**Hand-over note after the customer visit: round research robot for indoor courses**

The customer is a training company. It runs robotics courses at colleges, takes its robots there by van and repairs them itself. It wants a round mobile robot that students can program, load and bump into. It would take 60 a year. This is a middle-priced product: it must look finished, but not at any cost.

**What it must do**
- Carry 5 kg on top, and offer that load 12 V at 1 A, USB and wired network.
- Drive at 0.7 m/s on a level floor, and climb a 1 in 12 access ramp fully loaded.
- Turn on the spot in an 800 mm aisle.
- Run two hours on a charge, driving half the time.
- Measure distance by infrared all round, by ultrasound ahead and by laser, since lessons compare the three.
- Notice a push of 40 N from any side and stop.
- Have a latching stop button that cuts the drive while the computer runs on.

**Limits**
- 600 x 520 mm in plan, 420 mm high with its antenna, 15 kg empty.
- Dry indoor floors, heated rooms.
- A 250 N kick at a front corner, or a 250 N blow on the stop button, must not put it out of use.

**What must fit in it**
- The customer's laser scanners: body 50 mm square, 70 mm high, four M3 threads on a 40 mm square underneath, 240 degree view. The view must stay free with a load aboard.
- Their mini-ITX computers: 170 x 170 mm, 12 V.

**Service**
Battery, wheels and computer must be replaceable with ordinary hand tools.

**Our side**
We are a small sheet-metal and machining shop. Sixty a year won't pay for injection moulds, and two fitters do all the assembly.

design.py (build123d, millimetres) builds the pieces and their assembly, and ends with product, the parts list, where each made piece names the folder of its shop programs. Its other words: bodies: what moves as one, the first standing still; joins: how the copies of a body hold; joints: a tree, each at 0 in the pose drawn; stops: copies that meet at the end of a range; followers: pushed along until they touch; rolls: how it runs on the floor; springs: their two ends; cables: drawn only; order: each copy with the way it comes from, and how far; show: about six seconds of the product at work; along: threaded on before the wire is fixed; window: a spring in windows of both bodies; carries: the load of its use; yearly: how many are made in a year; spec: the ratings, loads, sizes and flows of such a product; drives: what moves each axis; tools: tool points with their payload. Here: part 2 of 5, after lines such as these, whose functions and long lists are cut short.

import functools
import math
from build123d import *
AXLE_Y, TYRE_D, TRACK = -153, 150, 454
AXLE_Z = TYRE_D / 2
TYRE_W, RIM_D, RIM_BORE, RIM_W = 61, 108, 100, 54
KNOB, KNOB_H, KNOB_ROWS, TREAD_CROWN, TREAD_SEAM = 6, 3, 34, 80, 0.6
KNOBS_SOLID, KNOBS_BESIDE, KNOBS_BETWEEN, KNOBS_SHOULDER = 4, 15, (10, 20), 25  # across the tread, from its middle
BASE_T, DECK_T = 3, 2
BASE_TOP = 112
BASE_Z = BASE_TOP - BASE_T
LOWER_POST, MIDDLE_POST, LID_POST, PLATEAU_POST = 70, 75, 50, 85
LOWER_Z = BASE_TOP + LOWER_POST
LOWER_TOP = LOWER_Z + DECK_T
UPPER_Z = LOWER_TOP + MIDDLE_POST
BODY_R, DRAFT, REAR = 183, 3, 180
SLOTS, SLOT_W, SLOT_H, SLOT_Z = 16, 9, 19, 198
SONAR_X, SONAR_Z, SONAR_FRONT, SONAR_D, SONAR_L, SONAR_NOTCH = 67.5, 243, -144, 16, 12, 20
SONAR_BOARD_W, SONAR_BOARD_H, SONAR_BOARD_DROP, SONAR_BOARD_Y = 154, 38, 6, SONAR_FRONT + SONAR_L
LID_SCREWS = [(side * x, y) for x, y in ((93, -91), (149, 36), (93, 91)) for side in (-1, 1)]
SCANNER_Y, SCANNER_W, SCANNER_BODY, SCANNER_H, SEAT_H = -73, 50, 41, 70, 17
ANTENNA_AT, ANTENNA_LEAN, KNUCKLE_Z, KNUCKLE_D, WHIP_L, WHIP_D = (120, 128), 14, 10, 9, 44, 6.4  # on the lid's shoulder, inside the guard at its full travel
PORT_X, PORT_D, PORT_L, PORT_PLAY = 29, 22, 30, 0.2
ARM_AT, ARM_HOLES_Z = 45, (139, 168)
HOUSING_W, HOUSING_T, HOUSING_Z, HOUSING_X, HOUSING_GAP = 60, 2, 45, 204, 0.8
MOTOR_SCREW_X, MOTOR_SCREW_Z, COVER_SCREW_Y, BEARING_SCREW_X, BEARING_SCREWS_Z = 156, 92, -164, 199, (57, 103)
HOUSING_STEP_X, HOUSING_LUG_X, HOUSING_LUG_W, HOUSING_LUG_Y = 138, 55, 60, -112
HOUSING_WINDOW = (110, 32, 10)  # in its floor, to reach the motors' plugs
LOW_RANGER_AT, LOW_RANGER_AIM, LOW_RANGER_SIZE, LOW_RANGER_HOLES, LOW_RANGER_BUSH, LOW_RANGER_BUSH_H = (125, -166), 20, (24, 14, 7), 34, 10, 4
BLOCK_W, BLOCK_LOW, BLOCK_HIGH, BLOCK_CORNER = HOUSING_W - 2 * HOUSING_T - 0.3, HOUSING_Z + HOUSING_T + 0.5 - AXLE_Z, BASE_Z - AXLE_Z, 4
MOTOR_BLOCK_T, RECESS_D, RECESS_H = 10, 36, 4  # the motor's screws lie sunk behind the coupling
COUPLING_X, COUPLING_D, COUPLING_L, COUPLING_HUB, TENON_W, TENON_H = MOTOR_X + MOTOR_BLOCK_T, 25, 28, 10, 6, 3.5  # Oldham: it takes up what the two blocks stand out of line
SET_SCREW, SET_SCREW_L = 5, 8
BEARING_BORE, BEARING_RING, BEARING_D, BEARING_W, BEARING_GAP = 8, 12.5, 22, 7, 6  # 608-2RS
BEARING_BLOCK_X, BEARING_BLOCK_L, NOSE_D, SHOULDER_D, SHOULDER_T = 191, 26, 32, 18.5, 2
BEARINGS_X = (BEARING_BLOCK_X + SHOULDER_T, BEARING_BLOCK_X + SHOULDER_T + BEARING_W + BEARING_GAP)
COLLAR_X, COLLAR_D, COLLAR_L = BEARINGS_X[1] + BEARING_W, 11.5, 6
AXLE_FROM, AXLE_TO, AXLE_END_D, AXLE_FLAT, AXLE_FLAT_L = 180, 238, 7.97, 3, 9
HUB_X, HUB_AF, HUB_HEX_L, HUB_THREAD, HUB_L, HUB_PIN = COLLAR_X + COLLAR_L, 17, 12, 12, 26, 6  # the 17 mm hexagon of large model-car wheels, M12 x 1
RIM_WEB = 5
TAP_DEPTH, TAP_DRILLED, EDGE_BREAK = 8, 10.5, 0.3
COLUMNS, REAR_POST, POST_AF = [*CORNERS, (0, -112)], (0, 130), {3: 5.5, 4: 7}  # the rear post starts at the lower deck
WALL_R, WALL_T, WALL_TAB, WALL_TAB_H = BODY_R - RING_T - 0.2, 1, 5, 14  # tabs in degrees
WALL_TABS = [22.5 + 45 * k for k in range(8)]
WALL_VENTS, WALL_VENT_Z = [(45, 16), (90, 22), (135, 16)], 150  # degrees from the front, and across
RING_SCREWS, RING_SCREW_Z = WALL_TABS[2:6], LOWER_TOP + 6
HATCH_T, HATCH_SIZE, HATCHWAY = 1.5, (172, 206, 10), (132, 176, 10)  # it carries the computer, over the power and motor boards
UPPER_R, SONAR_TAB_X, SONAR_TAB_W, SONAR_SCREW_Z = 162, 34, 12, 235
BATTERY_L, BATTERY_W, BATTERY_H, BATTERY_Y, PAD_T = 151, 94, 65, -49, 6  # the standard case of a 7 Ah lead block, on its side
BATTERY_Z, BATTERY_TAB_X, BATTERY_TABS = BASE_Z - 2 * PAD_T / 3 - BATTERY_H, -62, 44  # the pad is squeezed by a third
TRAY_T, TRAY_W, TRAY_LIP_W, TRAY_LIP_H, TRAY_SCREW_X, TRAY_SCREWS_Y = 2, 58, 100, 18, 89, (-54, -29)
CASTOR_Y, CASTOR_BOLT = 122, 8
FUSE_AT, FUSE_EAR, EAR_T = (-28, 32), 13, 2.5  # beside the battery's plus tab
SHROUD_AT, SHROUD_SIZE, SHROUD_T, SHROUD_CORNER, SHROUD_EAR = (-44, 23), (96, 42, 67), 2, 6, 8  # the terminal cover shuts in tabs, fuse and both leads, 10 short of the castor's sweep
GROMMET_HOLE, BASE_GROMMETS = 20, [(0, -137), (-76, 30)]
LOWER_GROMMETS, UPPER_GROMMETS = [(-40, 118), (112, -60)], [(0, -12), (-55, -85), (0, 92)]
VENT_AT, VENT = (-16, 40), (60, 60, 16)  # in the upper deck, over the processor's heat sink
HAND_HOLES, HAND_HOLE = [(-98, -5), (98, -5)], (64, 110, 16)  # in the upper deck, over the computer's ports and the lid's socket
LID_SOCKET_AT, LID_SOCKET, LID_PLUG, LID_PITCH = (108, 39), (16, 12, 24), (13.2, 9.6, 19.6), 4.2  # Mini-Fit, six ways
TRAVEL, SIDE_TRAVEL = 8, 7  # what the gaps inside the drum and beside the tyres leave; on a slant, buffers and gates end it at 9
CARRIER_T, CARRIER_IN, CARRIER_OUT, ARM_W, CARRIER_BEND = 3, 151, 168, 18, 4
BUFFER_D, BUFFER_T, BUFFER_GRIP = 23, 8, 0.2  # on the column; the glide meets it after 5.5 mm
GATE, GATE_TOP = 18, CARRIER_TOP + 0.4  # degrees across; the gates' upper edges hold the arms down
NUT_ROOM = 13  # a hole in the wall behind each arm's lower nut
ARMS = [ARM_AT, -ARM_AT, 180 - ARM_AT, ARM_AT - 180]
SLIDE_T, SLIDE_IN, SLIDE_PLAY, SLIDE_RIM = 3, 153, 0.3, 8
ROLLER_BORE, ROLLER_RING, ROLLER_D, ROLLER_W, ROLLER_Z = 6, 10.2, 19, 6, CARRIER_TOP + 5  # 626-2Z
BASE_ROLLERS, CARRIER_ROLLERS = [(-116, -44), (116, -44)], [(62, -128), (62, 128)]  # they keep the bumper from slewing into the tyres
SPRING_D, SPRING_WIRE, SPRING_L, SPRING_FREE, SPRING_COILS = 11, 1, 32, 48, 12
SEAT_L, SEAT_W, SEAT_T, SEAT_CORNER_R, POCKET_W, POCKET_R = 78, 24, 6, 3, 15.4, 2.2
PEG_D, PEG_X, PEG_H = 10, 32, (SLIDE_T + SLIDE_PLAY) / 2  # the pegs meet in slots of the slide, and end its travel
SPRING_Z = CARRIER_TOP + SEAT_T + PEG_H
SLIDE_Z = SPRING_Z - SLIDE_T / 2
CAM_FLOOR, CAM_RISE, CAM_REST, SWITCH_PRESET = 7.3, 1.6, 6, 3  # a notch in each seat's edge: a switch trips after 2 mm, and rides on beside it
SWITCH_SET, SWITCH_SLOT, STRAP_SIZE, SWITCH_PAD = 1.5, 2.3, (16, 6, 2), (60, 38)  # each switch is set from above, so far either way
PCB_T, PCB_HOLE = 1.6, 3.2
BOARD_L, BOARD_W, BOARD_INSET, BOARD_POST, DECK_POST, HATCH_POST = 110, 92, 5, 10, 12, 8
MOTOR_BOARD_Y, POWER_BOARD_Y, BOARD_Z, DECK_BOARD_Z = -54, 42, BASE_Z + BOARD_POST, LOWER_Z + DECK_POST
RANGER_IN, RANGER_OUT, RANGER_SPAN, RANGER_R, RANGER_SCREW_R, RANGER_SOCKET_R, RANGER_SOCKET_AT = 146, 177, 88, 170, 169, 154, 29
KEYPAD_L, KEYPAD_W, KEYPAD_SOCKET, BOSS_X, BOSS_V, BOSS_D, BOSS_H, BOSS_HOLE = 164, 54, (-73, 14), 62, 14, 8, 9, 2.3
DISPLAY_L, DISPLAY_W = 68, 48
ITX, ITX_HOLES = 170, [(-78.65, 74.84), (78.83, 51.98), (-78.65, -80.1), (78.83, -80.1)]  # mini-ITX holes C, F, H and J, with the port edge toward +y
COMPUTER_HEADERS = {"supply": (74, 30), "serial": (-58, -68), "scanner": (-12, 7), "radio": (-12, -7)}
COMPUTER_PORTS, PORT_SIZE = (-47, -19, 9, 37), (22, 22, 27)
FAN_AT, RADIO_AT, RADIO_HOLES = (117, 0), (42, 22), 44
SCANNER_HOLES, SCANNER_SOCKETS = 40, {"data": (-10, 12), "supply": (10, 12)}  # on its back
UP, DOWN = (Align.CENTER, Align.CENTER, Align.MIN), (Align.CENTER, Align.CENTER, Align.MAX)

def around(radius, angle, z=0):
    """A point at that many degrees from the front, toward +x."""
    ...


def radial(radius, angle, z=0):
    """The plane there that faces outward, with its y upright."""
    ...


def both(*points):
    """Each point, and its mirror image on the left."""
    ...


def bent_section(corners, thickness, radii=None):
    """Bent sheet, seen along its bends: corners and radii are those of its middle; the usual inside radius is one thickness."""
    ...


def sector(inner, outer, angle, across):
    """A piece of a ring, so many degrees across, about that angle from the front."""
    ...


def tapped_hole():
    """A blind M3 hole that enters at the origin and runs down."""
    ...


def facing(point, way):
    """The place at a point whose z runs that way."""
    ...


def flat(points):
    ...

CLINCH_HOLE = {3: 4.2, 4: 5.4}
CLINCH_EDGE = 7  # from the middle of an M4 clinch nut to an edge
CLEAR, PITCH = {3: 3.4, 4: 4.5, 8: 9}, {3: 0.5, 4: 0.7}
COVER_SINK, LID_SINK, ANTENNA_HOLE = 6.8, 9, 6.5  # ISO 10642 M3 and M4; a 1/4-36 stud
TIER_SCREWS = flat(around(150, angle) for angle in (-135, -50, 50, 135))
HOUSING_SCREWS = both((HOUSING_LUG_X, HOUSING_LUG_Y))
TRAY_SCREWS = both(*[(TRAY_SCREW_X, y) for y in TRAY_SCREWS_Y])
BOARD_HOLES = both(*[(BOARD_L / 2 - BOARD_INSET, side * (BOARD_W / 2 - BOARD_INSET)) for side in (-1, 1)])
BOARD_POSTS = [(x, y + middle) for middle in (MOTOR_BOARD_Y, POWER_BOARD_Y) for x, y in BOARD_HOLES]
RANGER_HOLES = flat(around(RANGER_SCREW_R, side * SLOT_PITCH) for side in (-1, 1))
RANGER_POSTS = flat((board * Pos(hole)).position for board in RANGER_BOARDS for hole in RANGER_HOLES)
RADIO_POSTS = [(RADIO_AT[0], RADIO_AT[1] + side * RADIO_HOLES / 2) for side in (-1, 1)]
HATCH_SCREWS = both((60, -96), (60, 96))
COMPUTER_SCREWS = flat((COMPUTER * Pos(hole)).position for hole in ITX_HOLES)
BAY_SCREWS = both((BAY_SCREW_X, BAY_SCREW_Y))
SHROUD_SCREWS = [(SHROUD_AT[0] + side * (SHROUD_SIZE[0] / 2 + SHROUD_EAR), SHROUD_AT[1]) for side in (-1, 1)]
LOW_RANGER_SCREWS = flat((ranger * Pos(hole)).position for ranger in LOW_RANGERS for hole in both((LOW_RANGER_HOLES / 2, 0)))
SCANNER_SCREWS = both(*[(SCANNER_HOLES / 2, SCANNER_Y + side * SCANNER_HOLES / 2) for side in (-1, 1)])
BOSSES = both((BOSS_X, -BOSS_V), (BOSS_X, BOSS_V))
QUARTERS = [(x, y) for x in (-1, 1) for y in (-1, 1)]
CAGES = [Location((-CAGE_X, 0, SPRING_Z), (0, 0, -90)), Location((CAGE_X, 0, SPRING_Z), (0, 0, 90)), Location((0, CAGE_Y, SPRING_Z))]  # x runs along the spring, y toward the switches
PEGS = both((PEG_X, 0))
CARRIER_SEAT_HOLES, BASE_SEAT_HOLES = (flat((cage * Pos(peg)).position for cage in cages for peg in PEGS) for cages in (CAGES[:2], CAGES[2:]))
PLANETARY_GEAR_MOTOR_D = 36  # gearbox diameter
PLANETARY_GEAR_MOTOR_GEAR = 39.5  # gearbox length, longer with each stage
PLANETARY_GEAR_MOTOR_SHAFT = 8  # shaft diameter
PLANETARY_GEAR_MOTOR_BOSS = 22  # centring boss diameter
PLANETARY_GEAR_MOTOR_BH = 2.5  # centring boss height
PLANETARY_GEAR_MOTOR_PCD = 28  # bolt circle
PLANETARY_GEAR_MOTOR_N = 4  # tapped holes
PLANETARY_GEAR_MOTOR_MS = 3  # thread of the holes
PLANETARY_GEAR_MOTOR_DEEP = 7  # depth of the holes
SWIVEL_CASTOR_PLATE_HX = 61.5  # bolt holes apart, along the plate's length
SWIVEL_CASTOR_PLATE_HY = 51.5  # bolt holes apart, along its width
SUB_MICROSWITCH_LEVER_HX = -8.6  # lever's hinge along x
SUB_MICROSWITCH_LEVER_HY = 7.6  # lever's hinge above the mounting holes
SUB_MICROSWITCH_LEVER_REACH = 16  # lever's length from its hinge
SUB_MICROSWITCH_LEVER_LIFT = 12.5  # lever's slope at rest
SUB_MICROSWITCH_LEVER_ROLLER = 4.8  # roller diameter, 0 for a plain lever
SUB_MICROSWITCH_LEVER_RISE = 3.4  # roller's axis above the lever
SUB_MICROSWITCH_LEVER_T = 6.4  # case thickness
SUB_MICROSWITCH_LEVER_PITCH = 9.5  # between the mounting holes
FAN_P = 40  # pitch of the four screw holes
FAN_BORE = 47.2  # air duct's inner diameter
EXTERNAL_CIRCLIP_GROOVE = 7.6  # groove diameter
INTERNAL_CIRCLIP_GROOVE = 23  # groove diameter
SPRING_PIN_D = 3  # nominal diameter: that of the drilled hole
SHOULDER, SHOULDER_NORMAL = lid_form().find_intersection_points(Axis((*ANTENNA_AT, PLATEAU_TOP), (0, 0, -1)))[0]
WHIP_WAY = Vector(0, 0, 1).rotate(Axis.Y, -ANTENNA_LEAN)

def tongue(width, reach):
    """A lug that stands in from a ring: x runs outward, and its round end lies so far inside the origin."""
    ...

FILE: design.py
def make_buffer():
    with BuildPart() as buffer:
        with BuildSketch():
            Circle(BUFFER_D / 2)
            RegularPolygon((POST_AF[4] - BUFFER_GRIP) / 2, 6, major_radius=False, rotation=30, mode=Mode.SUBTRACT)
        extrude(amount=BUFFER_T)
    return buffer.part


POCKET_DEPTH = (SPRING_D + SLIDE_PLAY) / 2  # below the pegs' tops


def seat_outline():
    edge, floor = SEAT_W / 2, SEAT_W / 2 - CAM_RISE
    with BuildSketch(mode=Mode.PRIVATE) as outline:
        RectangleRounded(SEAT_L, SEAT_W, SEAT_CORNER_R)
        Polygon((-CAM_FLOOR - CAM_RISE, edge), (-CAM_FLOOR, floor), (CAM_FLOOR, floor), (CAM_FLOOR + CAM_RISE, edge), align=None, mode=Mode.SUBTRACT)
        fillet(outline.vertices().sort_by_distance((0, floor))[:2], POCKET_R)
    return outline.sketch


def make_spring_seat():
    """The lower one of a pair; its pegs end at z = 0, on the spring's axis."""
    with BuildPart() as seat:
        extrude(Pos(0, 0, -PEG_H) * seat_outline(), amount=SEAT_T, dir=(0, 0, -1))
        with Locations(*PEGS):
            Cylinder(PEG_D / 2, PEG_H, align=DOWN)
            Hole(CLEAR[4] / 2)
        with BuildSketch():
            RectangleRounded(SPRING_L, POCKET_W, POCKET_R)
        extrude(amount=-POCKET_DEPTH, mode=Mode.SUBTRACT)
    return seat.part


# Each switch stands on the slide with its lever pressed a few degrees, and its roller at the foot of a ramp: front, rear, left and right hits
LEVER_HINGE = Pos(SUB_MICROSWITCH_LEVER_HX, SUB_MICROSWITCH_LEVER_HY, SUB_MICROSWITCH_LEVER_T / 2)
LEVER_ROLLER = (LEVER_HINGE * Rot(0, 0, SUB_MICROSWITCH_LEVER_LIFT - SWITCH_PRESET) * Pos(SUB_MICROSWITCH_LEVER_REACH, SUB_MICROSWITCH_LEVER_RISE)).position
SWITCH_X, SWITCH_Y = CAM_REST + LEVER_ROLLER.X, SEAT_W / 2 - CAM_RISE + SUB_MICROSWITCH_LEVER_ROLLER / 2 + LEVER_ROLLER.Y
SWITCHES = [*[cage * Location((SWITCH_X, SWITCH_Y, SLIDE_T / 2), (0, 0, 180)) for cage in CAGES], CAGES[2] * Location((-SWITCH_X, SWITCH_Y, SLIDE_T / 2 + SUB_MICROSWITCH_LEVER_T), (180, 0, 0))]
SWITCH_PLACES = [cage * Pos(side * SWITCH_X, SWITCH_Y, -SPRING_Z) for cage, side in zip([*CAGES, CAGES[2]], (1, 1, 1, -1))]  # in plan
STRAP_HOLES = both((SUB_MICROSWITCH_LEVER_PITCH / 2, 0))


def make_cross_slide():
    cages = [cage * Pos(0, 0, -SPRING_Z) for cage in CAGES]
    rollers = [*[(Location(at, 90 - math.copysign(90, at[0])), SIDE_TRAVEL) for at in BASE_ROLLERS], *[(Location(at, math.copysign(90, at[1])), TRAVEL) for at in CARRIER_ROLLERS]]  # x runs outward
    with BuildPart() as slide:
        with BuildSketch(Plane.XY.offset(SLIDE_Z)):
            Circle(CARRIER_OUT)
            Circle(SLIDE_IN, mode=Mode.SUBTRACT)
            with Locations(*cages):
                RectangleRounded(2 * (PEG_X + PEG_D + TRAVEL), SEAT_W, SLIDE_T)
                RectangleRounded(*SWITCH_PAD, SLIDE_T, align=(Align.CENTER, Align.MIN))
            for place, travel in rollers:
                with Locations(place):
                    add(tongue(ROLLER_D + 2 * SLIDE_RIM, ROLLER_D / 2 + travel + SLIDE_RIM))
            Circle(CARRIER_OUT, mode=Mode.INTERSECT)
            for place, travel in rollers:
                with Locations(place):
                    SlotCenterToCenter(2 * travel + 1, ROLLER_D + SLIDE_PLAY, mode=Mode.SUBTRACT)
            for cage, travel in zip(cages, (TRAVEL, TRAVEL, SIDE_TRAVEL)):
                with Locations(cage):
                    Rectangle(SPRING_L, SPRING_D + SLIDE_PLAY, mode=Mode.SUBTRACT)
                    with Locations(*PEGS):
                        SlotOverall(PEG_D + 2 * travel, PEG_D + 3 * SLIDE_PLAY, mode=Mode.SUBTRACT)
            with Locations(*SWITCH_PLACES), Locations(*STRAP_HOLES):
                SlotCenterToCenter(2 * SWITCH_SET, SWITCH_SLOT, rotation=90, mode=Mode.SUBTRACT)
        extrude(amount=SLIDE_T)
    return slide.part


def make_switch_strap():
    with BuildPart() as strap:
        with BuildSketch():
            RectangleRounded(*STRAP_SIZE[:2], 1)
        extrude(amount=STRAP_SIZE[2])
        with Locations(*STRAP_HOLES):
            Hole(2 / 2)  # M2
    return strap.part


def make_bumper_spring():
    with BuildPart() as spring:
        Cylinder(SPRING_D / 2, SPRING_L, align=UP)
        Hole(SPRING_D / 2 - SPRING_WIRE)
    return spring.part


# ---------------------------------------------------------------- Chassis

SIDE_SCREWS = [(MOTOR_SCREW_X, MOTOR_SCREW_Z), *[(BEARING_SCREW_X, z) for z in BEARING_SCREWS_Z]]
COVER_SCREWS = both((MOTOR_SCREW_X, COVER_SCREW_Y))
FUSE_SCREW = (FUSE_AT[0], FUSE_AT[1] - FUSE_EAR)
FAN_SCREWS = [(FAN_AT[0] + x * FAN_P / 2, FAN_AT[1] + y * FAN_P / 2) for x, y in QUARTERS]
CASTOR_SCREWS = [(x * SWIVEL_CASTOR_PLATE_HX / 2, CASTOR_Y + y * SWIVEL_CASTOR_PLATE_HY / 2) for x, y in QUARTERS]


def holes(d, points):
    """Round holes of one size, for a plate's sketch."""
    with BuildSketch(mode=Mode.PRIVATE) as some:
        with Locations(*points):
            Circle(d / 2)
    return some.sketch


def wall_notches(angles, play=0.3):
    """Notches in a plate's rim that take the chassis wall's tabs."""
    return [sector(WALL_R - WALL_T - play, BODY_R + 1, angle, WALL_TAB + 0.3) for angle in angles]


def make_axle_housing():
    front, rear, floor = AXLE_Y - (HOUSING_W - HOUSING_T) / 2, AXLE_Y + (HOUSING_W - HOUSING_T) / 2, HOUSING_Z + HOUSING_T / 2
    step, lug = BASE_Z - 3 * HOUSING_T, BASE_Z - HOUSING_T / 2
    with BuildPart() as housing:
        extrude(Plane.YZ * bent_section([(front, BASE_TOP), (front, floor), (rear, floor), (rear, BASE_TOP)], HOUSING_T), amount=HOUSING_X, both=True)
        with Locations((0, rear, step)):  # the rear wall passes under the base plate and carries it on two lugs
            Box(2 * HOUSING_STEP_X, 2 * HOUSING_T, 10, align=UP, mode=Mode.SUBTRACT)
        for x, y in HOUSING_SCREWS:
            extrude(Plane.YZ.offset(x) * bent_section([(rear, step), (rear, lug), (y + 9, lug)], HOUSING_T), amount=HOUSING_LUG_W / 2, both=True)
        with Locations(*[(x, y, lug) for x, y in HOUSING_SCREWS]):
            Cylinder(CLEAR[4] / 2, 2 * HOUSING_T, mode=Mode.SUBTRACT)
        with Locations(*[facing((x, AXLE_Y, z), (0, 1, 0)) for x, z in both(*SIDE_SCREWS)]):
            Cylinder(CLEAR[3] / 2, 2 * HOUSING_W, mode=Mode.SUBTRACT)
        with BuildSketch(Plane((0, AXLE_Y, HOUSING_Z))):
            RectangleRounded(*HOUSING_WINDOW)
        with BuildSketch(Plane.XY.offset(HOUSING_Z)):  # for the low rangers
            add(holes(LOW_RANGER_BUSH, both(LOW_RANGER_AT)))
            add(holes(CLINCH_HOLE[3], LOW_RANGER_SCREWS))
        extrude(amount=HOUSING_T, mode=Mode.SUBTRACT)
    return housing.part


def make_base_plate():
    """A disc whose two wings are the axle housing's top covers."""
    wing = HOUSING_W - 2 * HOUSING_T - 2 * HOUSING_GAP
    with BuildPart() as plate:
        with BuildSketch(Plane.XY.offset(BASE_Z)):
            Circle(BODY_R)
            with Locations((0, AXLE_Y)):
                RectangleRounded(2 * HOUSING_X, wing, 1)
            with Locations((0, AXLE_Y - wing / 2)):
                Rectangle(BODY_R, 10, align=(Align.CENTER, Align.MAX), mode=Mode.SUBTRACT)
            add(wall_notches(WALL_TABS[1:-1]), mode=Mode.SUBTRACT)
            add(holes(CLINCH_HOLE[4], COLUMNS + HOUSING_SCREWS + TRAY_SCREWS + SHROUD_SCREWS + BASE_SEAT_HOLES), mode=Mode.SUBTRACT)
            add(holes(CLINCH_HOLE[3], BOARD_POSTS), mode=Mode.SUBTRACT)
            add(holes(ROLLER_BORE, BASE_ROLLERS), mode=Mode.SUBTRACT)
            add(holes(CLEAR[CASTOR_BOLT], CASTOR_SCREWS), mode=Mode.SUBTRACT)
            add(holes(GROMMET_HOLE, BASE_GROMMETS), mode=Mode.SUBTRACT)
            add(holes(3, [FUSE_SCREW]), mode=Mode.SUBTRACT)  # M3
        extrude(amount=BASE_T)
        with Locations(*[(x, y, BASE_TOP) for x, y in COVER_SCREWS]):
            CounterSinkHole(CLEAR[3] / 2, COVER_SINK / 2, counter_sink_angle=90)
    return plate.part


def make_chassis_wall():
    """Only its top edge shows, between drum and ring."""
    inner = WALL_R - WALL_T
    with BuildPart() as wall:
        with Locations(Location((0, 0, BASE_TOP), (0, 0, REAR - 90))):
            Cylinder(WALL_R, LOWER_POST, align=UP)
            Cylinder(inner, LOWER_POST, align=UP, mode=Mode.SUBTRACT)
        for angle in WALL_TABS:
            extrude(Pos(0, 0, LOWER_Z) * sector(inner, WALL_R, angle, WALL_TAB), amount=WALL_TAB_H, dir=(0, 0, 1))
        for angle in WALL_TABS[1:-1]:
            extrude(Pos(0, 0, BASE_Z) * sector(inner, WALL_R, angle, WALL_TAB), amount=BASE_T, dir=(0, 0, 1))
        for angle, across in both(*WALL_VENTS):
            extrude(Pos(0, 0, WALL_VENT_Z) * sector(inner - 1, WALL_R + 1, angle, across), amount=LOWER_POST, dir=(0, 0, 1), mode=Mode.SUBTRACT)
        for angle in ARMS:  # gates for the bumper's arms
            extrude(Pos(0, 0, BASE_Z) * sector(inner - 1, WALL_R + 1, angle, GATE), amount=GATE_TOP - BASE_Z, dir=(0, 0, 1), mode=Mode.SUBTRACT)
        with Locations(*[radial(WALL_R, angle, RING_SCREW_Z) for angle in RING_SCREWS]):
            Cylinder(CLINCH_HOLE[3] / 2, 4 * WALL_T, mode=Mode.SUBTRACT)
        with Locations(*[radial(WALL_R, angle, ARM_HOLES_Z[0]) for angle in ARMS]):
            Cylinder(NUT_ROOM / 2, 4 * WALL_T, mode=Mode.SUBTRACT)
    return wall.part


SOCKET_PLAY = 0.4


def fan_opening():
    """The fan's duct, with a flat toward each of its clinch nuts."""
    across = math.hypot(FAN_P, FAN_P) - 2 * CLINCH_EDGE
    with BuildSketch(mode=Mode.PRIVATE) as opening:
        with Locations(FAN_AT):
            Circle(FAN_BORE / 2)
            Rectangle(across, across, rotation=45, mode=Mode.INTERSECT)
    return opening.sketch


def make_lower_deck():
    with BuildPart() as deck:
        with BuildSketch(Plane.XY.offset(LOWER_Z)):
            Circle(BODY_R)
            add(wall_notches(WALL_TABS), mode=Mode.SUBTRACT)
            add(wall_notches(RING_SCREWS, 2), mode=Mode.SUBTRACT)  # these pass over the tabs' nuts
            RectangleRounded(*HATCHWAY, mode=Mode.SUBTRACT)
            add(holes(CLEAR[4], COLUMNS), mode=Mode.SUBTRACT)
            add(holes(CLINCH_HOLE[3], RANGER_POSTS + HATCH_SCREWS), mode=Mode.SUBTRACT)
            add(holes(CLINCH_HOLE[4], [*FAN_SCREWS, REAR_POST]), mode=Mode.SUBTRACT)
            add(holes(2 * CLINCH_HOLE[3], COMPUTER_SCREWS), mode=Mode.SUBTRACT)  # for the nuts under the hatch
            with Locations(LID_SOCKET_AT):
                Rectangle(LID_SOCKET[0] + SOCKET_PLAY, LID_SOCKET[1] + SOCKET_PLAY, mode=Mode.SUBTRACT)
            add(fan_opening(), mode=Mode.SUBTRACT)
            add(holes(GROMMET_HOLE, LOWER_GROMMETS), mode=Mode.SUBTRACT)
        extrude(amount=DECK_T)
    return deck.part


def make_hatch():
    with BuildPart() as hatch:
        with BuildSketch(Plane.XY.offset(LOWER_TOP)):
            RectangleRounded(*HATCH_SIZE)
            add(holes(CLEAR[3], HATCH_SCREWS), mode=Mode.SUBTRACT)
            add(holes(CLINCH_HOLE[3], COMPUTER_SCREWS), mode=Mode.SUBTRACT)
        extrude(amount=HATCH_T)
    return hatch.part


SONAR_TAB_Y = SONAR_BOARD_Y + PCB_T + DECK_T / 2


def make_upper_deck():
    root, middle = SONAR_TAB_Y + 3 * DECK_T, UPPER_Z + DECK_T / 2
    with BuildPart() as deck:
        with BuildSketch(Plane.XY.offset(UPPER_Z)):
            Circle(UPPER_R)
            with Locations(*both((SONAR_TAB_X, root))):
                RectangleRounded(SONAR_TAB_W + 3 * DECK_T, 50, 1, align=(Align.CENTER, Align.MAX), mode=Mode.SUBTRACT)
            with Locations(*HAND_HOLES):
                RectangleRounded(*HAND_HOLE, mode=Mode.SUBTRACT)
            with Locations(VENT_AT):
                RectangleRounded(*VENT, mode=Mode.SUBTRACT)
            add(holes(CLEAR[4], [*COLUMNS, REAR_POST]), mode=Mode.SUBTRACT)
            add(holes(CLINCH_HOLE[4], LID_SCREWS[2:4]), mode=Mode.SUBTRACT)
            add(holes(CLINCH_HOLE[3], TIER_SCREWS + RADIO_POSTS + BAY_SCREWS), mode=Mode.SUBTRACT)
            add(holes(CLEAR[3], SCANNER_SCREWS), mode=Mode.SUBTRACT)
            add(holes(GROMMET_HOLE, UPPER_GROMMETS), mode=Mode.SUBTRACT)
        extrude(amount=DECK_T)
        for x in (-SONAR_TAB_X, SONAR_TAB_X):  # tabs that carry the sonar board
            extrude(Plane.YZ.offset(x) * bent_section([(root, middle), (SONAR_TAB_Y, middle), (SONAR_TAB_Y, SONAR_SCREW_Z - 6)], DECK_T), amount=SONAR_TAB_W / 2, both=True)
            with Locations(facing((x, SONAR_TAB_Y, SONAR_SCREW_Z), (0, 1, 0))):
                Cylinder(CLINCH_HOLE[3] / 2, 2 * DECK_T, mode=Mode.SUBTRACT)
    return deck.part


def hat(flange, wall, top, floor):
    """The corners of a channel that hangs by two outward flanges."""
    return [(-flange, top), (-wall, top), (-wall, floor), (wall, floor), (wall, top), (flange, top)]


def make_battery_tray():
    floor, lip = BATTERY_Z - TRAY_T / 2, (BATTERY_W + TRAY_T) / 2 + 1.5
    with BuildPart() as tray:
        extrude(Plane.XZ.offset(-BATTERY_Y) * bent_section(hat(TRAY_SCREW_X + 9, (BATTERY_L + TRAY_T) / 2 + 1.5, BASE_Z - TRAY_T / 2, floor), TRAY_T), amount=TRAY_W / 2, both=True)
        ends = [(BATTERY_Y - lip, floor + TRAY_LIP_H), (BATTERY_Y - lip, floor), (BATTERY_Y + lip, floor), (BATTERY_Y + lip, floor + TRAY_LIP_H)]
        extrude(Plane.YZ * bent_section(ends, TRAY_T), amount=TRAY_LIP_W / 2, both=True)
        with Locations(*[(x, y, BASE_Z) for x, y in TRAY_SCREWS]):
            Cylinder(CLEAR[4] / 2, 3 * TRAY_T, mode=Mode.SUBTRACT)
    return tray.part


def make_battery_pad():
    with BuildPart() as pad:
        with BuildSketch():
            RectangleRounded(BATTERY_L - 31, BATTERY_W - 34, 6)
        extrude(amount=PAD_T)
    return pad.part


def make_terminal_cover():
    """A cup under the base plate, open toward the battery."""
    length, width, height = SHROUD_SIZE
    with BuildPart() as cover:
        with Locations((*SHROUD_AT, BASE_Z)):
            Box(length, width, height, align=DOWN)
        fillet(cover.edges().filter_by(lambda edge: edge.center().Z < BASE_Z - 1 and edge.center().Y > SHROUD_AT[1] - 1), SHROUD_CORNER)
        with BuildSketch(Plane.XY.offset(BASE_Z)):
            with Locations(SHROUD_AT):
                SlotCenterToCenter(length + 2 * SHROUD_EAR, 2 * SHROUD_EAR)
            add(holes(CLEAR[4], SHROUD_SCREWS), mode=Mode.SUBTRACT)
        extrude(amount=-EAR_T)
        with BuildPart(mode=Mode.SUBTRACT) as room:
            with Locations((SHROUD_AT[0], SHROUD_AT[1] - SHROUD_T / 2, BASE_Z)):
                Box(length - 2 * SHROUD_T, width - SHROUD_T, height - SHROUD_T, align=DOWN)
            fillet(room.edges().filter_by(lambda edge: edge.center().Z < BASE_Z - 1 and edge.center().Y > SHROUD_AT[1] - SHROUD_T), SHROUD_CORNER - SHROUD_T)
            with Locations((-BATTERY_L / 2, SHROUD_AT[1] - width / 2, BASE_Z)):  # a front wall stays where the cup stands out beside the battery
                Box(length, SHROUD_T, height, align=(Align.MAX, Align.MIN, Align.MAX), mode=Mode.SUBTRACT)
    return cover.part


SEAT_CORNER, SEAT_BORE = 3, 36


def make_scanner_seat():
    with BuildPart() as seat:
        with BuildSketch():
            RectangleRounded(SCANNER_W, SCANNER_W, SEAT_CORNER)
            Circle(SEAT_BORE / 2, mode=Mode.SUBTRACT)
            with GridLocations(SCANNER_HOLES, SCANNER_HOLES, 2, 2):
                Circle(CLEAR[3] / 2, mode=Mode.SUBTRACT)
        extrude(amount=SEAT_H)
    return seat.part


# ---------------------------------------------------------------- Drive: z runs outward along the axle, y is up

BLOCK_OUTLINE = [(-BLOCK_W / 2, BLOCK_HIGH), (-BLOCK_W / 2, BLOCK_LOW + BLOCK_CORNER), (BLOCK_CORNER - BLOCK_W / 2, BLOCK_LOW),
                 (BLOCK_W / 2 - BLOCK_CORNER, BLOCK_LOW), (BLOCK_W / 2, BLOCK_LOW + BLOCK_CORNER), (BLOCK_W / 2, BLOCK_HIGH)]
MOTOR_BLOCK_TAPS = [*[((side * BLOCK_W / 2, MOTOR_SCREW_Z - AXLE_Z, MOTOR_BLOCK_T / 2), (side, 0, 0)) for side in (-1, 1)],
                    *[((side * (COVER_SCREW_Y - AXLE_Y), BLOCK_HIGH, MOTOR_BLOCK_T / 2), (0, 1, 0)) for side in (-1, 1)]]  # two on top, so that it fits either side
BEARING_BLOCK_TAPS = [((side * BLOCK_W / 2, z - AXLE_Z, BEARING_SCREW_X - BEARING_BLOCK_X), (side, 0, 0)) for side in (-1, 1) for z in BEARING_SCREWS_Z]
PILOT_D, LEAD_IN = PLANETARY_GEAR_MOTOR_BOSS + 0.1, 0.5
MOTOR_SCREWS = flat(around(PLANETARY_GEAR_MOTOR_PCD / 2, 45 + 90 * k) for k in range(4))
BORE_GROOVE_Z, BORE_GROOVE_W, SHAFT_GROOVE_W = COLLAR_X - BEARING_BLOCK_X, 1.1, 0.9  # DIN 472 22 x 1, DIN 471 8 x 0.8
JOURNAL_X = BEARINGS_X[0] - 3


def make_motor_block():
    with BuildPart() as block:
        with BuildSketch():
            Polygon(*BLOCK_OUTLINE, align=None)
            Circle(PILOT_D / 2, mode=Mode.SUBTRACT)
        extrude(amount=MOTOR_BLOCK_T)
        chamfer(block.edges().filter_by(GeomType.CIRCLE).sort_by(Axis.Z)[0], LEAD_IN)
        with Locations((0, 0, MOTOR_BLOCK_T)):
            Cylinder(RECESS_D / 2, RECESS_H, align=DOWN, mode=Mode.SUBTRACT)
        with Locations(*MOTOR_SCREWS):
            Hole(CLEAR[3] / 2)
        with Locations(*[facing(*tap) for tap in MOTOR_BLOCK_TAPS]):
            add(tapped_hole(), mode=Mode.SUBTRACT)
    return block.part


def make_bearing_block():
    with BuildPart() as block:
        with BuildSketch():
            Polygon(*BLOCK_OUTLINE, align=None)
        extrude(amount=HOUSING_X - BEARING_BLOCK_X)
        Cylinder(NOSE_D / 2, BEARING_BLOCK_L, align=UP)
        with Locations((0, 0, BEARING_BLOCK_L)):
            CounterBoreHole(SHOULDER_D / 2, BEARING_D / 2, BEARING_BLOCK_L - SHOULDER_T)  # H7
        chamfer(block.edges().group_by(Axis.Z)[-1].sort_by(SortBy.RADIUS)[0], LEAD_IN)
        with Locations((0, 0, BORE_GROOVE_Z)):
            Cylinder(INTERNAL_CIRCLIP_GROOVE / 2, BORE_GROOVE_W, align=UP, mode=Mode.SUBTRACT)
        with Locations(*[facing(*tap) for tap in BEARING_BLOCK_TAPS]):
            add(tapped_hole(), mode=Mode.SUBTRACT)
    return block.part


SPACER_D, SPACER_BORE, SLEEVE_BORE = BEARING_D - 0.1, 19, BEARING_BORE + 0.2


def make_bearing_spacer():
    with BuildPart() as spacer:
        Cylinder(SPACER_D / 2, BEARING_GAP, align=UP)
        chamfer(spacer.edges().filter_by(GeomType.CIRCLE), EDGE_BREAK)
        Hole(SPACER_BORE / 2)
    return spacer.part


def make_axle_sleeve():
    """Between the inner rings, so that the axle isn't pressed in through the balls."""
    with BuildPart() as sleeve:
        Cylinder(COLLAR_D / 2, BEARING_GAP, align=UP)
        Hole(SLEEVE_BORE / 2)
        chamfer(sleeve.edges().filter_by(GeomType.CIRCLE), EDGE_BREAK)
    return sleeve.part


def turned(profile):
    """The half section of a round piece about z, from (diameter, z) points."""
    with BuildSketch(Plane.XZ, mode=Mode.PRIVATE) as half:
        Polygon(*[(d / 2, z) for d, z in profile], align=None)
    return half.sketch


def make_axle():
    """Its z is the robot's x."""
    with BuildPart() as axle:
        revolve(turned([(0, AXLE_FROM), (AXLE_END_D - 2 * LEAD_IN, AXLE_FROM), (AXLE_END_D, AXLE_FROM + LEAD_IN), (AXLE_END_D, JOURNAL_X - LEAD_IN), (BEARING_BORE, JOURNAL_X),  # k5
                        (BEARING_BORE, COLLAR_X), (COLLAR_D, COLLAR_X), (COLLAR_D, HUB_X), (AXLE_END_D, HUB_X), (AXLE_END_D, AXLE_TO - LEAD_IN), (AXLE_END_D - 2 * LEAD_IN, AXLE_TO), (0, AXLE_TO)]))
        with BuildSketch(Plane.XY.offset(BEARINGS_X[0])):
            Circle(BEARING_BORE)
            Circle(EXTERNAL_CIRCLIP_GROOVE / 2, mode=Mode.SUBTRACT)
        extrude(amount=-SHAFT_GROOVE_W, mode=Mode.SUBTRACT)
        with Locations((0, AXLE_FLAT, AXLE_FROM)):
            Box(BEARING_BORE, BEARING_BORE, AXLE_FLAT_L, align=(Align.CENTER, Align.MIN, Align.MIN), mode=Mode.SUBTRACT)
        with Locations(facing((0, 0, HUB_X + HUB_PIN), (0, 1, 0))):
            Hole(SPRING_PIN_D / 2)
    return axle.part


RELIEF_D, RELIEF_W, THREAD_LEAD = HUB_THREAD - 1.4, 2, 0.7


def make_hub():
    with BuildPart() as hub:
        with BuildSketch():
            RegularPolygon(HUB_AF / 2, 6, major_radius=False)
        extrude(amount=HUB_HEX_L)
        revolve(turned([(0, HUB_HEX_L), (RELIEF_D, HUB_HEX_L), (RELIEF_D, HUB_HEX_L + RELIEF_W), (HUB_THREAD, HUB_HEX_L + RELIEF_W), (HUB_THREAD, HUB_L - THREAD_LEAD), (RELIEF_D, HUB_L), (0, HUB_L)]))
        revolve(turned([(HUB_AF, HUB_HEX_L), (HUB_AF + 4, HUB_HEX_L - 1), (HUB_AF + 4, HUB_HEX_L)]), mode=Mode.SUBTRACT)  # leads into the rim
        Hole(BEARING_BORE / 2)  # H7
        chamfer(hub.edges().filter_by(GeomType.CIRCLE).sort_by(Axis.Z)[0], LEAD_IN)
        with Locations(facing((0, 0, HUB_PIN), (0, 1, 0))):
            Hole(SPRING_PIN_D / 2)
    return hub.part

# ---------------------------------------------------------------- Circuit boards, bare


def make_board(outline, screws):
    with BuildPart() as board:
        with BuildSketch():
            add(outline)
            add(holes(PCB_HOLE, screws), mode=Mode.SUBTRACT)
        extrude(amount=PCB_T)
    return board.part


def make_power_board():
    return make_board(RectangleRounded(BOARD_L, BOARD_W, 3), BOARD_HOLES)


def make_motor_board():
    return make_board(RectangleRounded(BOARD_L, BOARD_W, 3), BOARD_HOLES)


def make_ranger_board():
    return make_board(sector(RANGER_IN, RANGER_OUT, 0, RANGER_SPAN), RANGER_HOLES)


SONAR_HOLES = both((SONAR_TAB_X, SONAR_Z - SONAR_SCREW_Z))


def make_sonar_board():
    return make_board(Pos(0, SONAR_BOARD_DROP) * RectangleRounded(SONAR_BOARD_W, SONAR_BOARD_H, 2), SONAR_HOLES)


def make_keypad_board():
    return make_board(RectangleRounded(KEYPAD_L, KEYPAD_W, 10), BOSSES)


# ---------------------------------------------------------------- Bought units

BEAD_D = RIM_D - 4


def make_rim():
    """About the wheel's middle. Its dish is."""
    edge, seat = RIM_W / 2, HUB_X + HUB_HEX_L - TRACK / 2
    with BuildPart() as rim:
        revolve(turned([(RIM_BORE + 3, -edge), (RIM_D, -edge), (RIM_D, 1.5 - edge), (BEAD_D, 1.5 - edge), (BEAD_D, edge - 1.5), (RIM_D, edge - 1.5), (RIM_D, edge), (RIM_BORE + 3, edge),
                        (RIM_BORE, edge - 6), (36, seat + RIM_WEB + 3), (30, seat + RIM_WEB), (HUB_THREAD + 0.3, seat + RIM_WEB), (HUB_THREAD + 0.3, seat - 10), (28, seat - 10), (30, seat + 1), (RIM_BORE, edge - 9), (RIM_BORE, 4 - edge)]))
        with BuildSketch(Plane.XY.offset(seat)):
            RegularPolygon(HUB_AF / 2 + 0.05, 6, major_radius=False)
        extrude(amount=-10, mode=Mode.SUBTRACT)
        with PolarLocations(33, 6):
            Hole(11)
    return rim.part


def tyre_section(inset):
    """The carcass, from bead to bead; with an inset, the room inside it."""
    crown, side, bead = AXLE_Z - KNOB_H - inset, TYRE_W / 2 - inset, RIM_W / 2 - 1.5 - inset
    drop = TREAD_CROWN - math.sqrt(TREAD_CROWN**2 - side**2)
    with BuildSketch(Plane.XZ, mode=Mode.PRIVATE) as section:
        with BuildLine():
            ThreePointArc((crown - drop, -side), (crown, 0), (crown - drop, side))
            for s in (-1, 1):
                Polyline((crown - drop, s * side), (RIM_D / 2 + 4, s * side), (RIM_D / 2, s * bead), (BEAD_D / 2, s * bead))
            Line((BEAD_D / 2, -bead), (BEAD_D / 2, bead))
        make_face()
        fillet(section.vertices().group_by(Axis.X)[-1], 6 - inset)
        fillet(section.vertices().group_by(Axis.X)[2], 4)
        if not inset:
            with Locations((crown, 0)):
                Rectangle(TREAD_SEAM, TREAD_SEAM)  # where the mould parts
    return section.sketch


def make_tyre():
    with BuildPart() as solid_knob:
        Box(KNOB + 0.6, KNOB, KNOB_H + 1, align=DOWN)
    with BuildPart() as dimpled_knob:
        add(solid_knob.part)
        Box(KNOB / 2, KNOB / 2, 1, align=DOWN, mode=Mode.SUBTRACT)
    rows = ([(KNOBS_SOLID, solid_knob, 0), (KNOBS_BESIDE, dimpled_knob, 0), (KNOBS_SHOULDER, solid_knob, 0.8)], [(across, dimpled_knob, 0) for across in KNOBS_BETWEEN])
    knobs = [Rot(0, 0, 360 / KNOB_ROWS * row - 90) * Pos(AXLE_Z - KNOB_H - TREAD_CROWN, 0) * Rot(0, 90 + side * math.degrees(across / (TREAD_CROWN + KNOB_H)), 0) * Pos(0, 0, TREAD_CROWN + KNOB_H - sunk) * knob.part
             for row in range(KNOB_ROWS) for across, knob, sunk in rows[row % 2] for side in (-1, 1)]
    with BuildPart() as tyre:
        with Locations(Rot(0, 0, 180 / KNOB_ROWS - 90)):
            add(tyre_form(0))
        add(tyre_form(2), mode=Mode.SUBTRACT)
        add(knobs)
    return tyre.part


def tyre_form(inset):
    with BuildPart(mode=Mode.PRIVATE) as form:
        revolve(tyre_section(inset))
    return form.part


def make_tyre_foam():
    return tyre_form(2)


def make_scanner():
    """Hokuyo URG-04LX, standing on z = 0."""
    with BuildPart() as scanner:
        with BuildSketch():
            RectangleRounded(SCANNER_W, SCANNER_W, 2.5)
        extrude(amount=SCANNER_BODY)
        chamfer(scanner.edges().group_by(Axis.Z)[-1], 0.6)
        with BuildSketch(Plane.XY.offset(SCANNER_BODY - 2.6)):  # joint of body and top
            Rectangle(SCANNER_W, SCANNER_W)
            RectangleRounded(SCANNER_W - 1, SCANNER_W - 1, 2, mode=Mode.SUBTRACT)
        extrude(amount=0.4, mode=Mode.SUBTRACT)
        revolve(turned([(0, SCANNER_BODY), (44, SCANNER_BODY), (43.5, SCANNER_BODY + 12), (42, SCANNER_BODY + 13), (39.5, SCANNER_H - 1), (38, SCANNER_H), (0, SCANNER_H)]))
        with Locations((0, 0, SCANNER_H)):
            Cylinder(18, 0.3, align=DOWN, mode=Mode.SUBTRACT)
        with GridLocations(SCANNER_HOLES + 1, SCANNER_HOLES + 1, 2, 2), Locations((0, 0, SCANNER_BODY)):
            Cylinder(2.2, 1.5, align=DOWN, mode=Mode.SUBTRACT)
            Cylinder(1.8, 1.5, align=DOWN)
            Cylinder(0.8, 1, align=DOWN, mode=Mode.SUBTRACT)
        with GridLocations(SCANNER_HOLES, SCANNER_HOLES, 2, 2):
            Cylinder(3 / 2, 8, align=UP, mode=Mode.SUBTRACT)
        with Locations(*[(x, SCANNER_W / 2, z) for x, z in SCANNER_SOCKETS.values()]):
            Box(14, 4, 6)
    return scanner.part


RANGER_SIZE = (16, 10, 24)


def make_ranger():
    """Stands on its board and looks along -y: an emitter over a receiver."""
    with BuildPart() as ranger:
        Box(*RANGER_SIZE, align=UP)
        with Locations(*[facing((0, -RANGER_SIZE[1] / 2, SLOT_Z + z - DECK_BOARD_Z - PCB_T), (0, -1, 0)) for z in (5, 13.5)]):
            Cylinder(3.6, 3, align=UP)
            with Locations((0, 0, 3)):
                Cylinder(2.8, 1.5, align=DOWN, mode=Mode.SUBTRACT)
            with Locations((0, 0, 1.5)):
                Cone(2.4, 1, 1.4, align=UP)  # lens
    return ranger.part


def make_low_ranger():
    """Hangs under z = 0 and looks along -y; its lead leaves upward through a bush."""
    with BuildPart() as ranger:
        Box(*LOW_RANGER_SIZE, align=DOWN)
        with BuildSketch():
            SlotCenterToCenter(LOW_RANGER_HOLES, 8)
            add(holes(CLEAR[3], both((LOW_RANGER_HOLES / 2, 0))), mode=Mode.SUBTRACT)
        extrude(amount=-EAR_T)
        Cylinder(LOW_RANGER_BUSH / 2 - 0.2, LOW_RANGER_BUSH_H, align=UP)
        with Locations(*[facing(lens, (0, -1, 0)) for lens in both((LOW_RANGER_SIZE[0] / 3, -LOW_RANGER_SIZE[1] / 2, -LOW_RANGER_SIZE[2] / 2))]):
            Cylinder(2.5, 1, align=DOWN, mode=Mode.SUBTRACT)
    return ranger.part


def make_sonar_can():
    with BuildPart() as can:
        Cylinder(SONAR_D / 2, SONAR_L, align=UP)
        with Locations((0, 0, SONAR_L)):
            Cylinder(SONAR_D / 2 - 1.3, 2, align=DOWN, mode=Mode.SUBTRACT)
        fillet(can.edges().group_by(Axis.Z)[-1], 0.4)
    return can.part


def make_sonar_mesh():
    with BuildPart() as mesh:
        with Locations((0, 0, SONAR_L - 2)):
            Cylinder(SONAR_D / 2 - 1.3, 1.2, align=UP)
    return mesh.part


def make_display():
    with BuildPart() as display:
        Box(DISPLAY_L, DISPLAY_W, BOSS_H - 3, align=UP)  # backlight
        Box(DISPLAY_L - 2, DISPLAY_W - 2, BOSS_H - 0.3, align=UP)
    return display.part


STUD_D, STUD_L, STUD_NUT = 6.35, 9, 7.9


def make_antenna():
    """Its foot seats at z = 0, and the whip is folded toward y at the knuckle."""
    with BuildPart() as antenna:
        revolve(turned([(0, -STUD_L), (STUD_D, -STUD_L), (STUD_D, 0), (KNUCKLE_D + 1, 0), (KNUCKLE_D + 1, 3), (KNUCKLE_D - 1, 4), (KNUCKLE_D - 1, KNUCKLE_Z), (0, KNUCKLE_Z)]))
        with Locations((0, 0, KNUCKLE_Z)):
            Sphere(KNUCKLE_D / 2, rotation=(0, 90, 0))
        with BuildPart(Location((0, 0, KNUCKLE_Z), (-WHIP_WAY.get_angle(SHOULDER_NORMAL), 0, 0))) as whip:
            Cone(WHIP_D / 2, 0.45 * WHIP_D, WHIP_L, align=UP)
            fillet(whip.edges().filter_by(GeomType.CIRCLE).sort_by(SortBy.RADIUS)[0], 2)
    return antenna.part


HEADER_H = 9


def make_computer():
    with BuildPart() as computer:
        Box(ITX, ITX, PCB_T, align=UP)
        with Locations(*ITX_HOLES):
            Hole(3.96 / 2)
        with Locations((0, 0, PCB_T)):
            with Locations((35, 10)):  # processor's heat sink
                Box(56, 62, 5, align=UP)
                with GridLocations(0, 6, 1, 11):
                    Box(56, 2, 28, align=UP)
            with Locations((15, -50)):  # memory
                Box(74, 7, 6, align=UP)
                Box(68, 3, 30, align=UP)
            with Locations((-52, 10)):  # flash disk
                Box(44, 70, 7, align=UP)
            with Locations(*[(x, (ITX - PORT_SIZE[1]) / 2) for x in COMPUTER_PORTS]):
                Box(*PORT_SIZE, align=UP)
            with Locations(*COMPUTER_HEADERS.values()):
                Box(8, 11, HEADER_H, align=UP)
    return computer.part


def make_radio_card():
    with BuildPart() as card:
        Box(30, RADIO_HOLES + 8, 1, align=UP)
        with GridLocations(0, RADIO_HOLES, 1, 2):
            Hole(PCB_HOLE / 2)
        Box(24, 26, 4, align=UP)
        with Locations((-10, -RADIO_HOLES / 2), (10, RADIO_HOLES / 2)):  # bus and antenna sockets
            Box(7, 6, 5, align=UP)
    return card.part


TAB_W, TAB_L, TAB_T, RECEPTACLE_L = 6.3, 7, 0.8, 20


def make_battery():
    with BuildPart() as battery:
        Box(BATTERY_L, BATTERY_W, BATTERY_H)
        fillet(battery.edges(), 2.5)
        with Locations((BATTERY_TAB_X, BATTERY_W / 2, 0)), Locations((0, 0, -BATTERY_TABS / 2), (0, 0, BATTERY_TABS / 2)):
            Box(TAB_W, 2 * TAB_L, TAB_T)
    return battery.part


def make_receptacle():
    """Insulated; it slips on a tab that ends at the origin and points along y."""
    with BuildPart() as receptacle:
        with Locations((0, 0.5 - TAB_L, 0)):
            Box(TAB_W + 2.7, RECEPTACLE_L, 4.5, align=(Align.CENTER, Align.MIN, Align.CENTER))
        fillet(receptacle.edges().filter_by(Axis.Y), 1.5)
        Box(TAB_W, TAB_L, TAB_T - 0.05, align=(Align.CENTER, Align.MAX, Align.CENTER), mode=Mode.SUBTRACT)
    return receptacle.part


def make_coupling():
    """One of the two hubs: its tenon runs along x, its set screw along y."""
    with BuildPart() as hub:
        Box(COUPLING_D, TENON_W, COUPLING_HUB + TENON_H, align=UP)
        Box(COUPLING_D, COUPLING_D, COUPLING_HUB, align=UP)
        Cylinder(COUPLING_D / 2, COUPLING_L, align=UP, mode=Mode.INTERSECT)
        Hole(BEARING_BORE / 2)
        chamfer(hub.edges().group_by(Axis.Z)[0].filter_by(GeomType.CIRCLE), LEAD_IN)
        with Locations(facing((0, 0, COUPLING_HUB / 2), (0, 1, 0))):
            Cylinder(SET_SCREW / 2, COUPLING_D, align=UP, mode=Mode.SUBTRACT)
    return hub.part


def make_coupling_disc():
    """About its middle: a slot along y for one hub, and one along x for the other."""
    gap = COUPLING_L - 2 * COUPLING_HUB
    with BuildPart() as disc:
        Cylinder(COUPLING_D / 2, gap - 0.4)
        with Locations(Location((0, 0, -gap / 2), (0, 0, 90)), Location((0, 0, gap / 2), (0, 180, 0))):
            Box(COUPLING_D, TENON_W, TENON_H, align=UP, mode=Mode.SUBTRACT)
    return disc.part


PLUG_SEAT, LATCH_Z, LATCH_W, BARB = 2, 8, 4, 0.6  # above the deck


def make_lid_socket():
    """It snaps into the deck at z = 0; a ramp on its side holds the plug's latch."""
    end, side = LID_SOCKET[0] / 2, LID_SOCKET[1] / 2
    with BuildPart() as socket:
        Box(*LID_SOCKET)
        Box(LID_SOCKET[0] + 8, LID_SOCKET[1], 1.5, align=UP)
        with BuildSketch(Plane.XZ):  # sprung ears
            Polygon((end, -DECK_T), (end + SOCKET_PLAY / 2 + BARB, -DECK_T), (end, -9), align=None)
            mirror(about=Plane.YZ)
        extrude(amount=LATCH_W, both=True)
        with Locations(*both((end - 1.5, 0, 0))):
            Box(1, LID_SOCKET[1], 9, align=DOWN, mode=Mode.SUBTRACT)
        with BuildSketch(Plane.YZ):
            Polygon((side, LATCH_Z), (side + BARB + 0.2, LATCH_Z), (side, LATCH_Z + 3), align=None)
        extrude(amount=LATCH_W / 2, both=True)
        with Locations((0, 0, PLUG_SEAT)):
            Box(LID_PLUG[0] + 0.2, LID_PLUG[1] + 0.2, LID_PLUG[2], align=UP, mode=Mode.SUBTRACT)
    return socket.part


def make_lid_plug():
    side, top = LID_SOCKET[1] / 2 + 0.2, PLUG_SEAT + LID_PLUG[2]
    arm = side + BARB + 0.1
    with BuildPart() as plug:
        with Locations((0, 0, PLUG_SEAT)):
            Box(*LID_PLUG, align=UP)
        with BuildSketch(Plane.YZ):  # latch
            Polygon((0, top - 5), (arm, top - 5), (arm, LATCH_Z), (side, LATCH_Z), (arm, LATCH_Z - 2.5), (arm + 1.2, LATCH_Z - 2.5), (arm + 1.2, top), (arm, top), (arm, top - 3.5), (0, top - 3.5), align=None)
        extrude(amount=LATCH_W / 2, both=True)
    return plug.part


def make_port(width, height):
    """A panel coupler with the same socket at both ends; its flange seats at z = 0."""
    with BuildPart() as port:
        Cylinder(PORT_D / 2 + 2.5, 2, align=UP)
        chamfer(port.edges().group_by(Axis.Z)[-1], LEAD_IN)
        Cylinder(PORT_D / 2, PORT_L, align=DOWN)
        with Locations((0, 0, 2), (0, 0, -PORT_L)):
            Box(width, height, 20, mode=Mode.SUBTRACT)
    return port.part


FUSE_SIZE = (14, 30, 24)


def make_fuse_holder():
    with BuildPart() as holder:
        Box(*FUSE_SIZE, align=DOWN)
        fillet(holder.edges().group_by(Axis.Z)[0], 3)
        with BuildSketch():
            with Locations((FUSE_EAR / 2, 0)):
                SlotCenterToCenter(FUSE_EAR, 10)
            with Locations((FUSE_EAR, 0)):
                Circle(CLEAR[3] / 2, mode=Mode.SUBTRACT)
        extrude(amount=-EAR_T)
    return holder.part


# ---------------------------------------------------------------- Standard parts

HEADS = {  # diameter, height, key
    "ISO7380": {3: (5.7, 1.65, 2), 4: (7.6, 2.2, 2.5), 8: (14, 4.4, 5)},
    "ISO4762": {2: (3.8, 2, 1.5), 3: (5.5, 3, 2.5)},
    "ISO10642": {3: (6.72, 1.86, 2), 4: (8.96, 2.48, 2.5)},
    "ISO4026": {5: (5, 0, 2.5)},
    "TAPPING": {2.9: (5.5, 2.4, 1.6)},
}


@functools.cache
def make_screw(standard, d, length):
    across, high, key = HEADS[standard][d]
    head = {"ISO7380": [(0, high), (0.42 * across, high), (0.72 * across, 0.72 * high), (0.91 * across, 0.4 * high), (across, 0.15 * high), (across, 0), (d, 0)],
            "ISO4762": [(0, high), (0.9 * across, high), (across, 0.9 * high), (across, 0), (d, 0)],
            "ISO10642": [(0, 0), (across, 0), (d, -high)],
            "ISO4026": [(0, 0), (d, 0)],
            "TAPPING": [(0, high), (0.65 * across, high), (across, 0.55 * high), (across, 0), (d, 0)]}[standard]
    point = (2.3, 0.6) if standard == "TAPPING" else (0.12 * d, 0.76 * d)
    with BuildPart() as screw:
        revolve(turned([*head, (d, point[0] - length), (point[1], -length), (0, -length)]))
        with BuildSketch(Plane.XY.offset(head[0][1])):
            RegularPolygon(key / 2, 6, major_radius=False)
        extrude(amount=-0.4 * d, mode=Mode.SUBTRACT)
    return screw.part


@functools.cache
def make_clinch_nut(d):
    across, high = {3: (6.3, 1.5), 4: (7.9, 2)}[d]
    with BuildPart() as nut:
        Cylinder(across / 2, high, align=UP)
        Cylinder(CLINCH_HOLE[d] / 2, 0.9, align=DOWN)
        Hole(d / 2)
    return nut.part


@functools.cache
def make_sleeve(d, bore, length):
    """Clinch standoffs, spacers and washers."""
    with BuildPart() as sleeve:
        Cylinder(d / 2, length, align=UP)
        Hole(bore / 2)
    return sleeve.part


def make_nut(d, flats, high):
    with BuildPart() as nut:
        with BuildSketch():
            RegularPolygon(flats / 2, 6, major_radius=False)
        extrude(amount=high)
        revolve(turned([(d, 0), (0.98 * flats, 0), (1.2 * flats, 0.06 * flats), (1.2 * flats, high - 0.06 * flats), (0.98 * flats, high), (d, high)]), mode=Mode.INTERSECT)
    return nut.part


def make_lock_nut(d, flats, hexagon, high):
    """ISO 10511."""
    with BuildPart() as nut:
        add(make_nut(d, flats, hexagon))
        revolve(turned([(d, hexagon), (0.95 * flats, hexagon), (0.95 * flats, high - 0.6), (0.8 * flats, high), (d, high)]))
    return nut.part


def make_stud(d, length):
    """Self-clinching; its head lies flush in the sheet."""
    with BuildPart() as stud:
        Cylinder(d / 2, length, align=UP)
        chamfer(stud.edges().group_by(Axis.Z)[-1], 0.1 * d)
    return stud.part


@functools.cache
def make_post(length, d=4):
    """Hexagon standoff, male-female."""
    flats, pitch = POST_AF[d], PITCH[d]
    with BuildPart() as post:
        Cylinder(0.59 * flats, length, align=UP)
        chamfer(post.edges().filter_by(GeomType.CIRCLE), 0.08 * flats)
        with BuildSketch():
            RegularPolygon(flats / 2, 6, major_radius=False, rotation=30)
        extrude(amount=length, mode=Mode.INTERSECT)
        with Locations((0, 0, length)):
            Cylinder(d / 2, 2 * d, align=DOWN, mode=Mode.SUBTRACT)
        Cylinder(d / 2 - 0.65 * pitch, 1.5 * pitch, align=DOWN)  # undercut
        with Locations((0, 0, -1.5 * pitch)):
            Cylinder(d / 2, 2 * d - 1.5 * pitch, align=DOWN)
        chamfer(post.edges().group_by(Axis.Z)[0], 0.6 * pitch)
    return post.part


def make_bearing_outer(ring, d, width):
    """With its seals, round an inner ring of that diameter."""
    lip, rim = ring + 0.2, d - 3
    with BuildPart() as outer:
        revolve(turned([(lip, 0.3), (rim, 0.3), (rim, 0), (d, 0), (d, width), (rim, width), (rim, width - 0.3), (lip, width - 0.3)]))
    return outer.part


def make_cable_bush():
    with BuildPart() as bush:
        revolve(turned([(19, 1.5), (23, 1.5), (23, 0), (GROMMET_HOLE - 0.1, 0), (GROMMET_HOLE - 0.1, -BASE_T), (GROMMET_HOLE + 0.8, -BASE_T), (19, -8), (17.6, -8), (17.6, 0.8)]))
        with PolarLocations(GROMMET_HOLE / 2, 6):  # slits between the sprung fingers
            Box(4, 1.5, 8, align=DOWN, mode=Mode.SUBTRACT)
    return bush.part


CLIP_BASE, CLIP_FOOT, CLIP_EYE = 22, 1.5, (16, 6)


def make_cable_clip():
    """Stuck under the lid at z = 0; the wires run along y."""
    with BuildPart() as clip:
        Box(CLIP_BASE, CLIP_BASE, CLIP_FOOT, align=DOWN)
        with BuildSketch(Plane.XZ), Locations((0, -CLIP_FOOT - CLIP_EYE[1] / 2)):
            RectangleRounded(CLIP_EYE[0] + 2.4, CLIP_EYE[1] + 2.4, 2.2)
            RectangleRounded(*CLIP_EYE, 1, mode=Mode.SUBTRACT)
            Rectangle(CLIP_BASE / 2, 1, align=(Align.MIN, Align.CENTER), mode=Mode.SUBTRACT)  # it opens here
        extrude(amount=4, both=True)
    return clip.part


def make_grommet():
    with BuildPart() as grommet:
        with Locations((0, 0, 1), (0, 0, -DECK_T - 1)):
            Cylinder(24 / 2, 2)
        fillet(grommet.edges().filter_by(GeomType.CIRCLE), 0.8)
        Cylinder(GROMMET_HOLE / 2, DECK_T, align=DOWN)
        Hole(15 / 2)
    return grommet.part


# ---------------------------------------------------------------- Catalogue units


def make_planetary_gear_motor_gearbox():
    with BuildPart() as box:
        with Locations((0, 0, -PLANETARY_GEAR_MOTOR_GEAR / 2)):
            Cylinder(PLANETARY_GEAR_MOTOR_D / 2, PLANETARY_GEAR_MOTOR_GEAR)
        chamfer(box.edges(), 0.4)
        with BuildSketch(Plane.XY.offset(-PLANETARY_GEAR_MOTOR_DEEP - 1), Plane.XY.offset(2 - PLANETARY_GEAR_MOTOR_GEAR)):
            Circle(PLANETARY_GEAR_MOTOR_D / 2)
            Circle(PLANETARY_GEAR_MOTOR_D / 2 - 0.4, mode=Mode.SUBTRACT)
        extrude(amount=0.5, mode=Mode.SUBTRACT)  # joints of front cover, ring gear and motor flange
        with Locations((0, 0, PLANETARY_GEAR_MOTOR_BH / 2)):
            Cylinder(PLANETARY_GEAR_MOTOR_BOSS / 2, PLANETARY_GEAR_MOTOR_BH)
        with PolarLocations(PLANETARY_GEAR_MOTOR_PCD / 2, PLANETARY_GEAR_MOTOR_N, 45):
            Cylinder(PLANETARY_GEAR_MOTOR_MS / 2, 2 * PLANETARY_GEAR_MOTOR_DEEP, mode=Mode.SUBTRACT)
        Cylinder(PLANETARY_GEAR_MOTOR_SHAFT / 2 + 0.1, 2 * PLANETARY_GEAR_MOTOR_DEEP, mode=Mode.SUBTRACT)
    return box.part
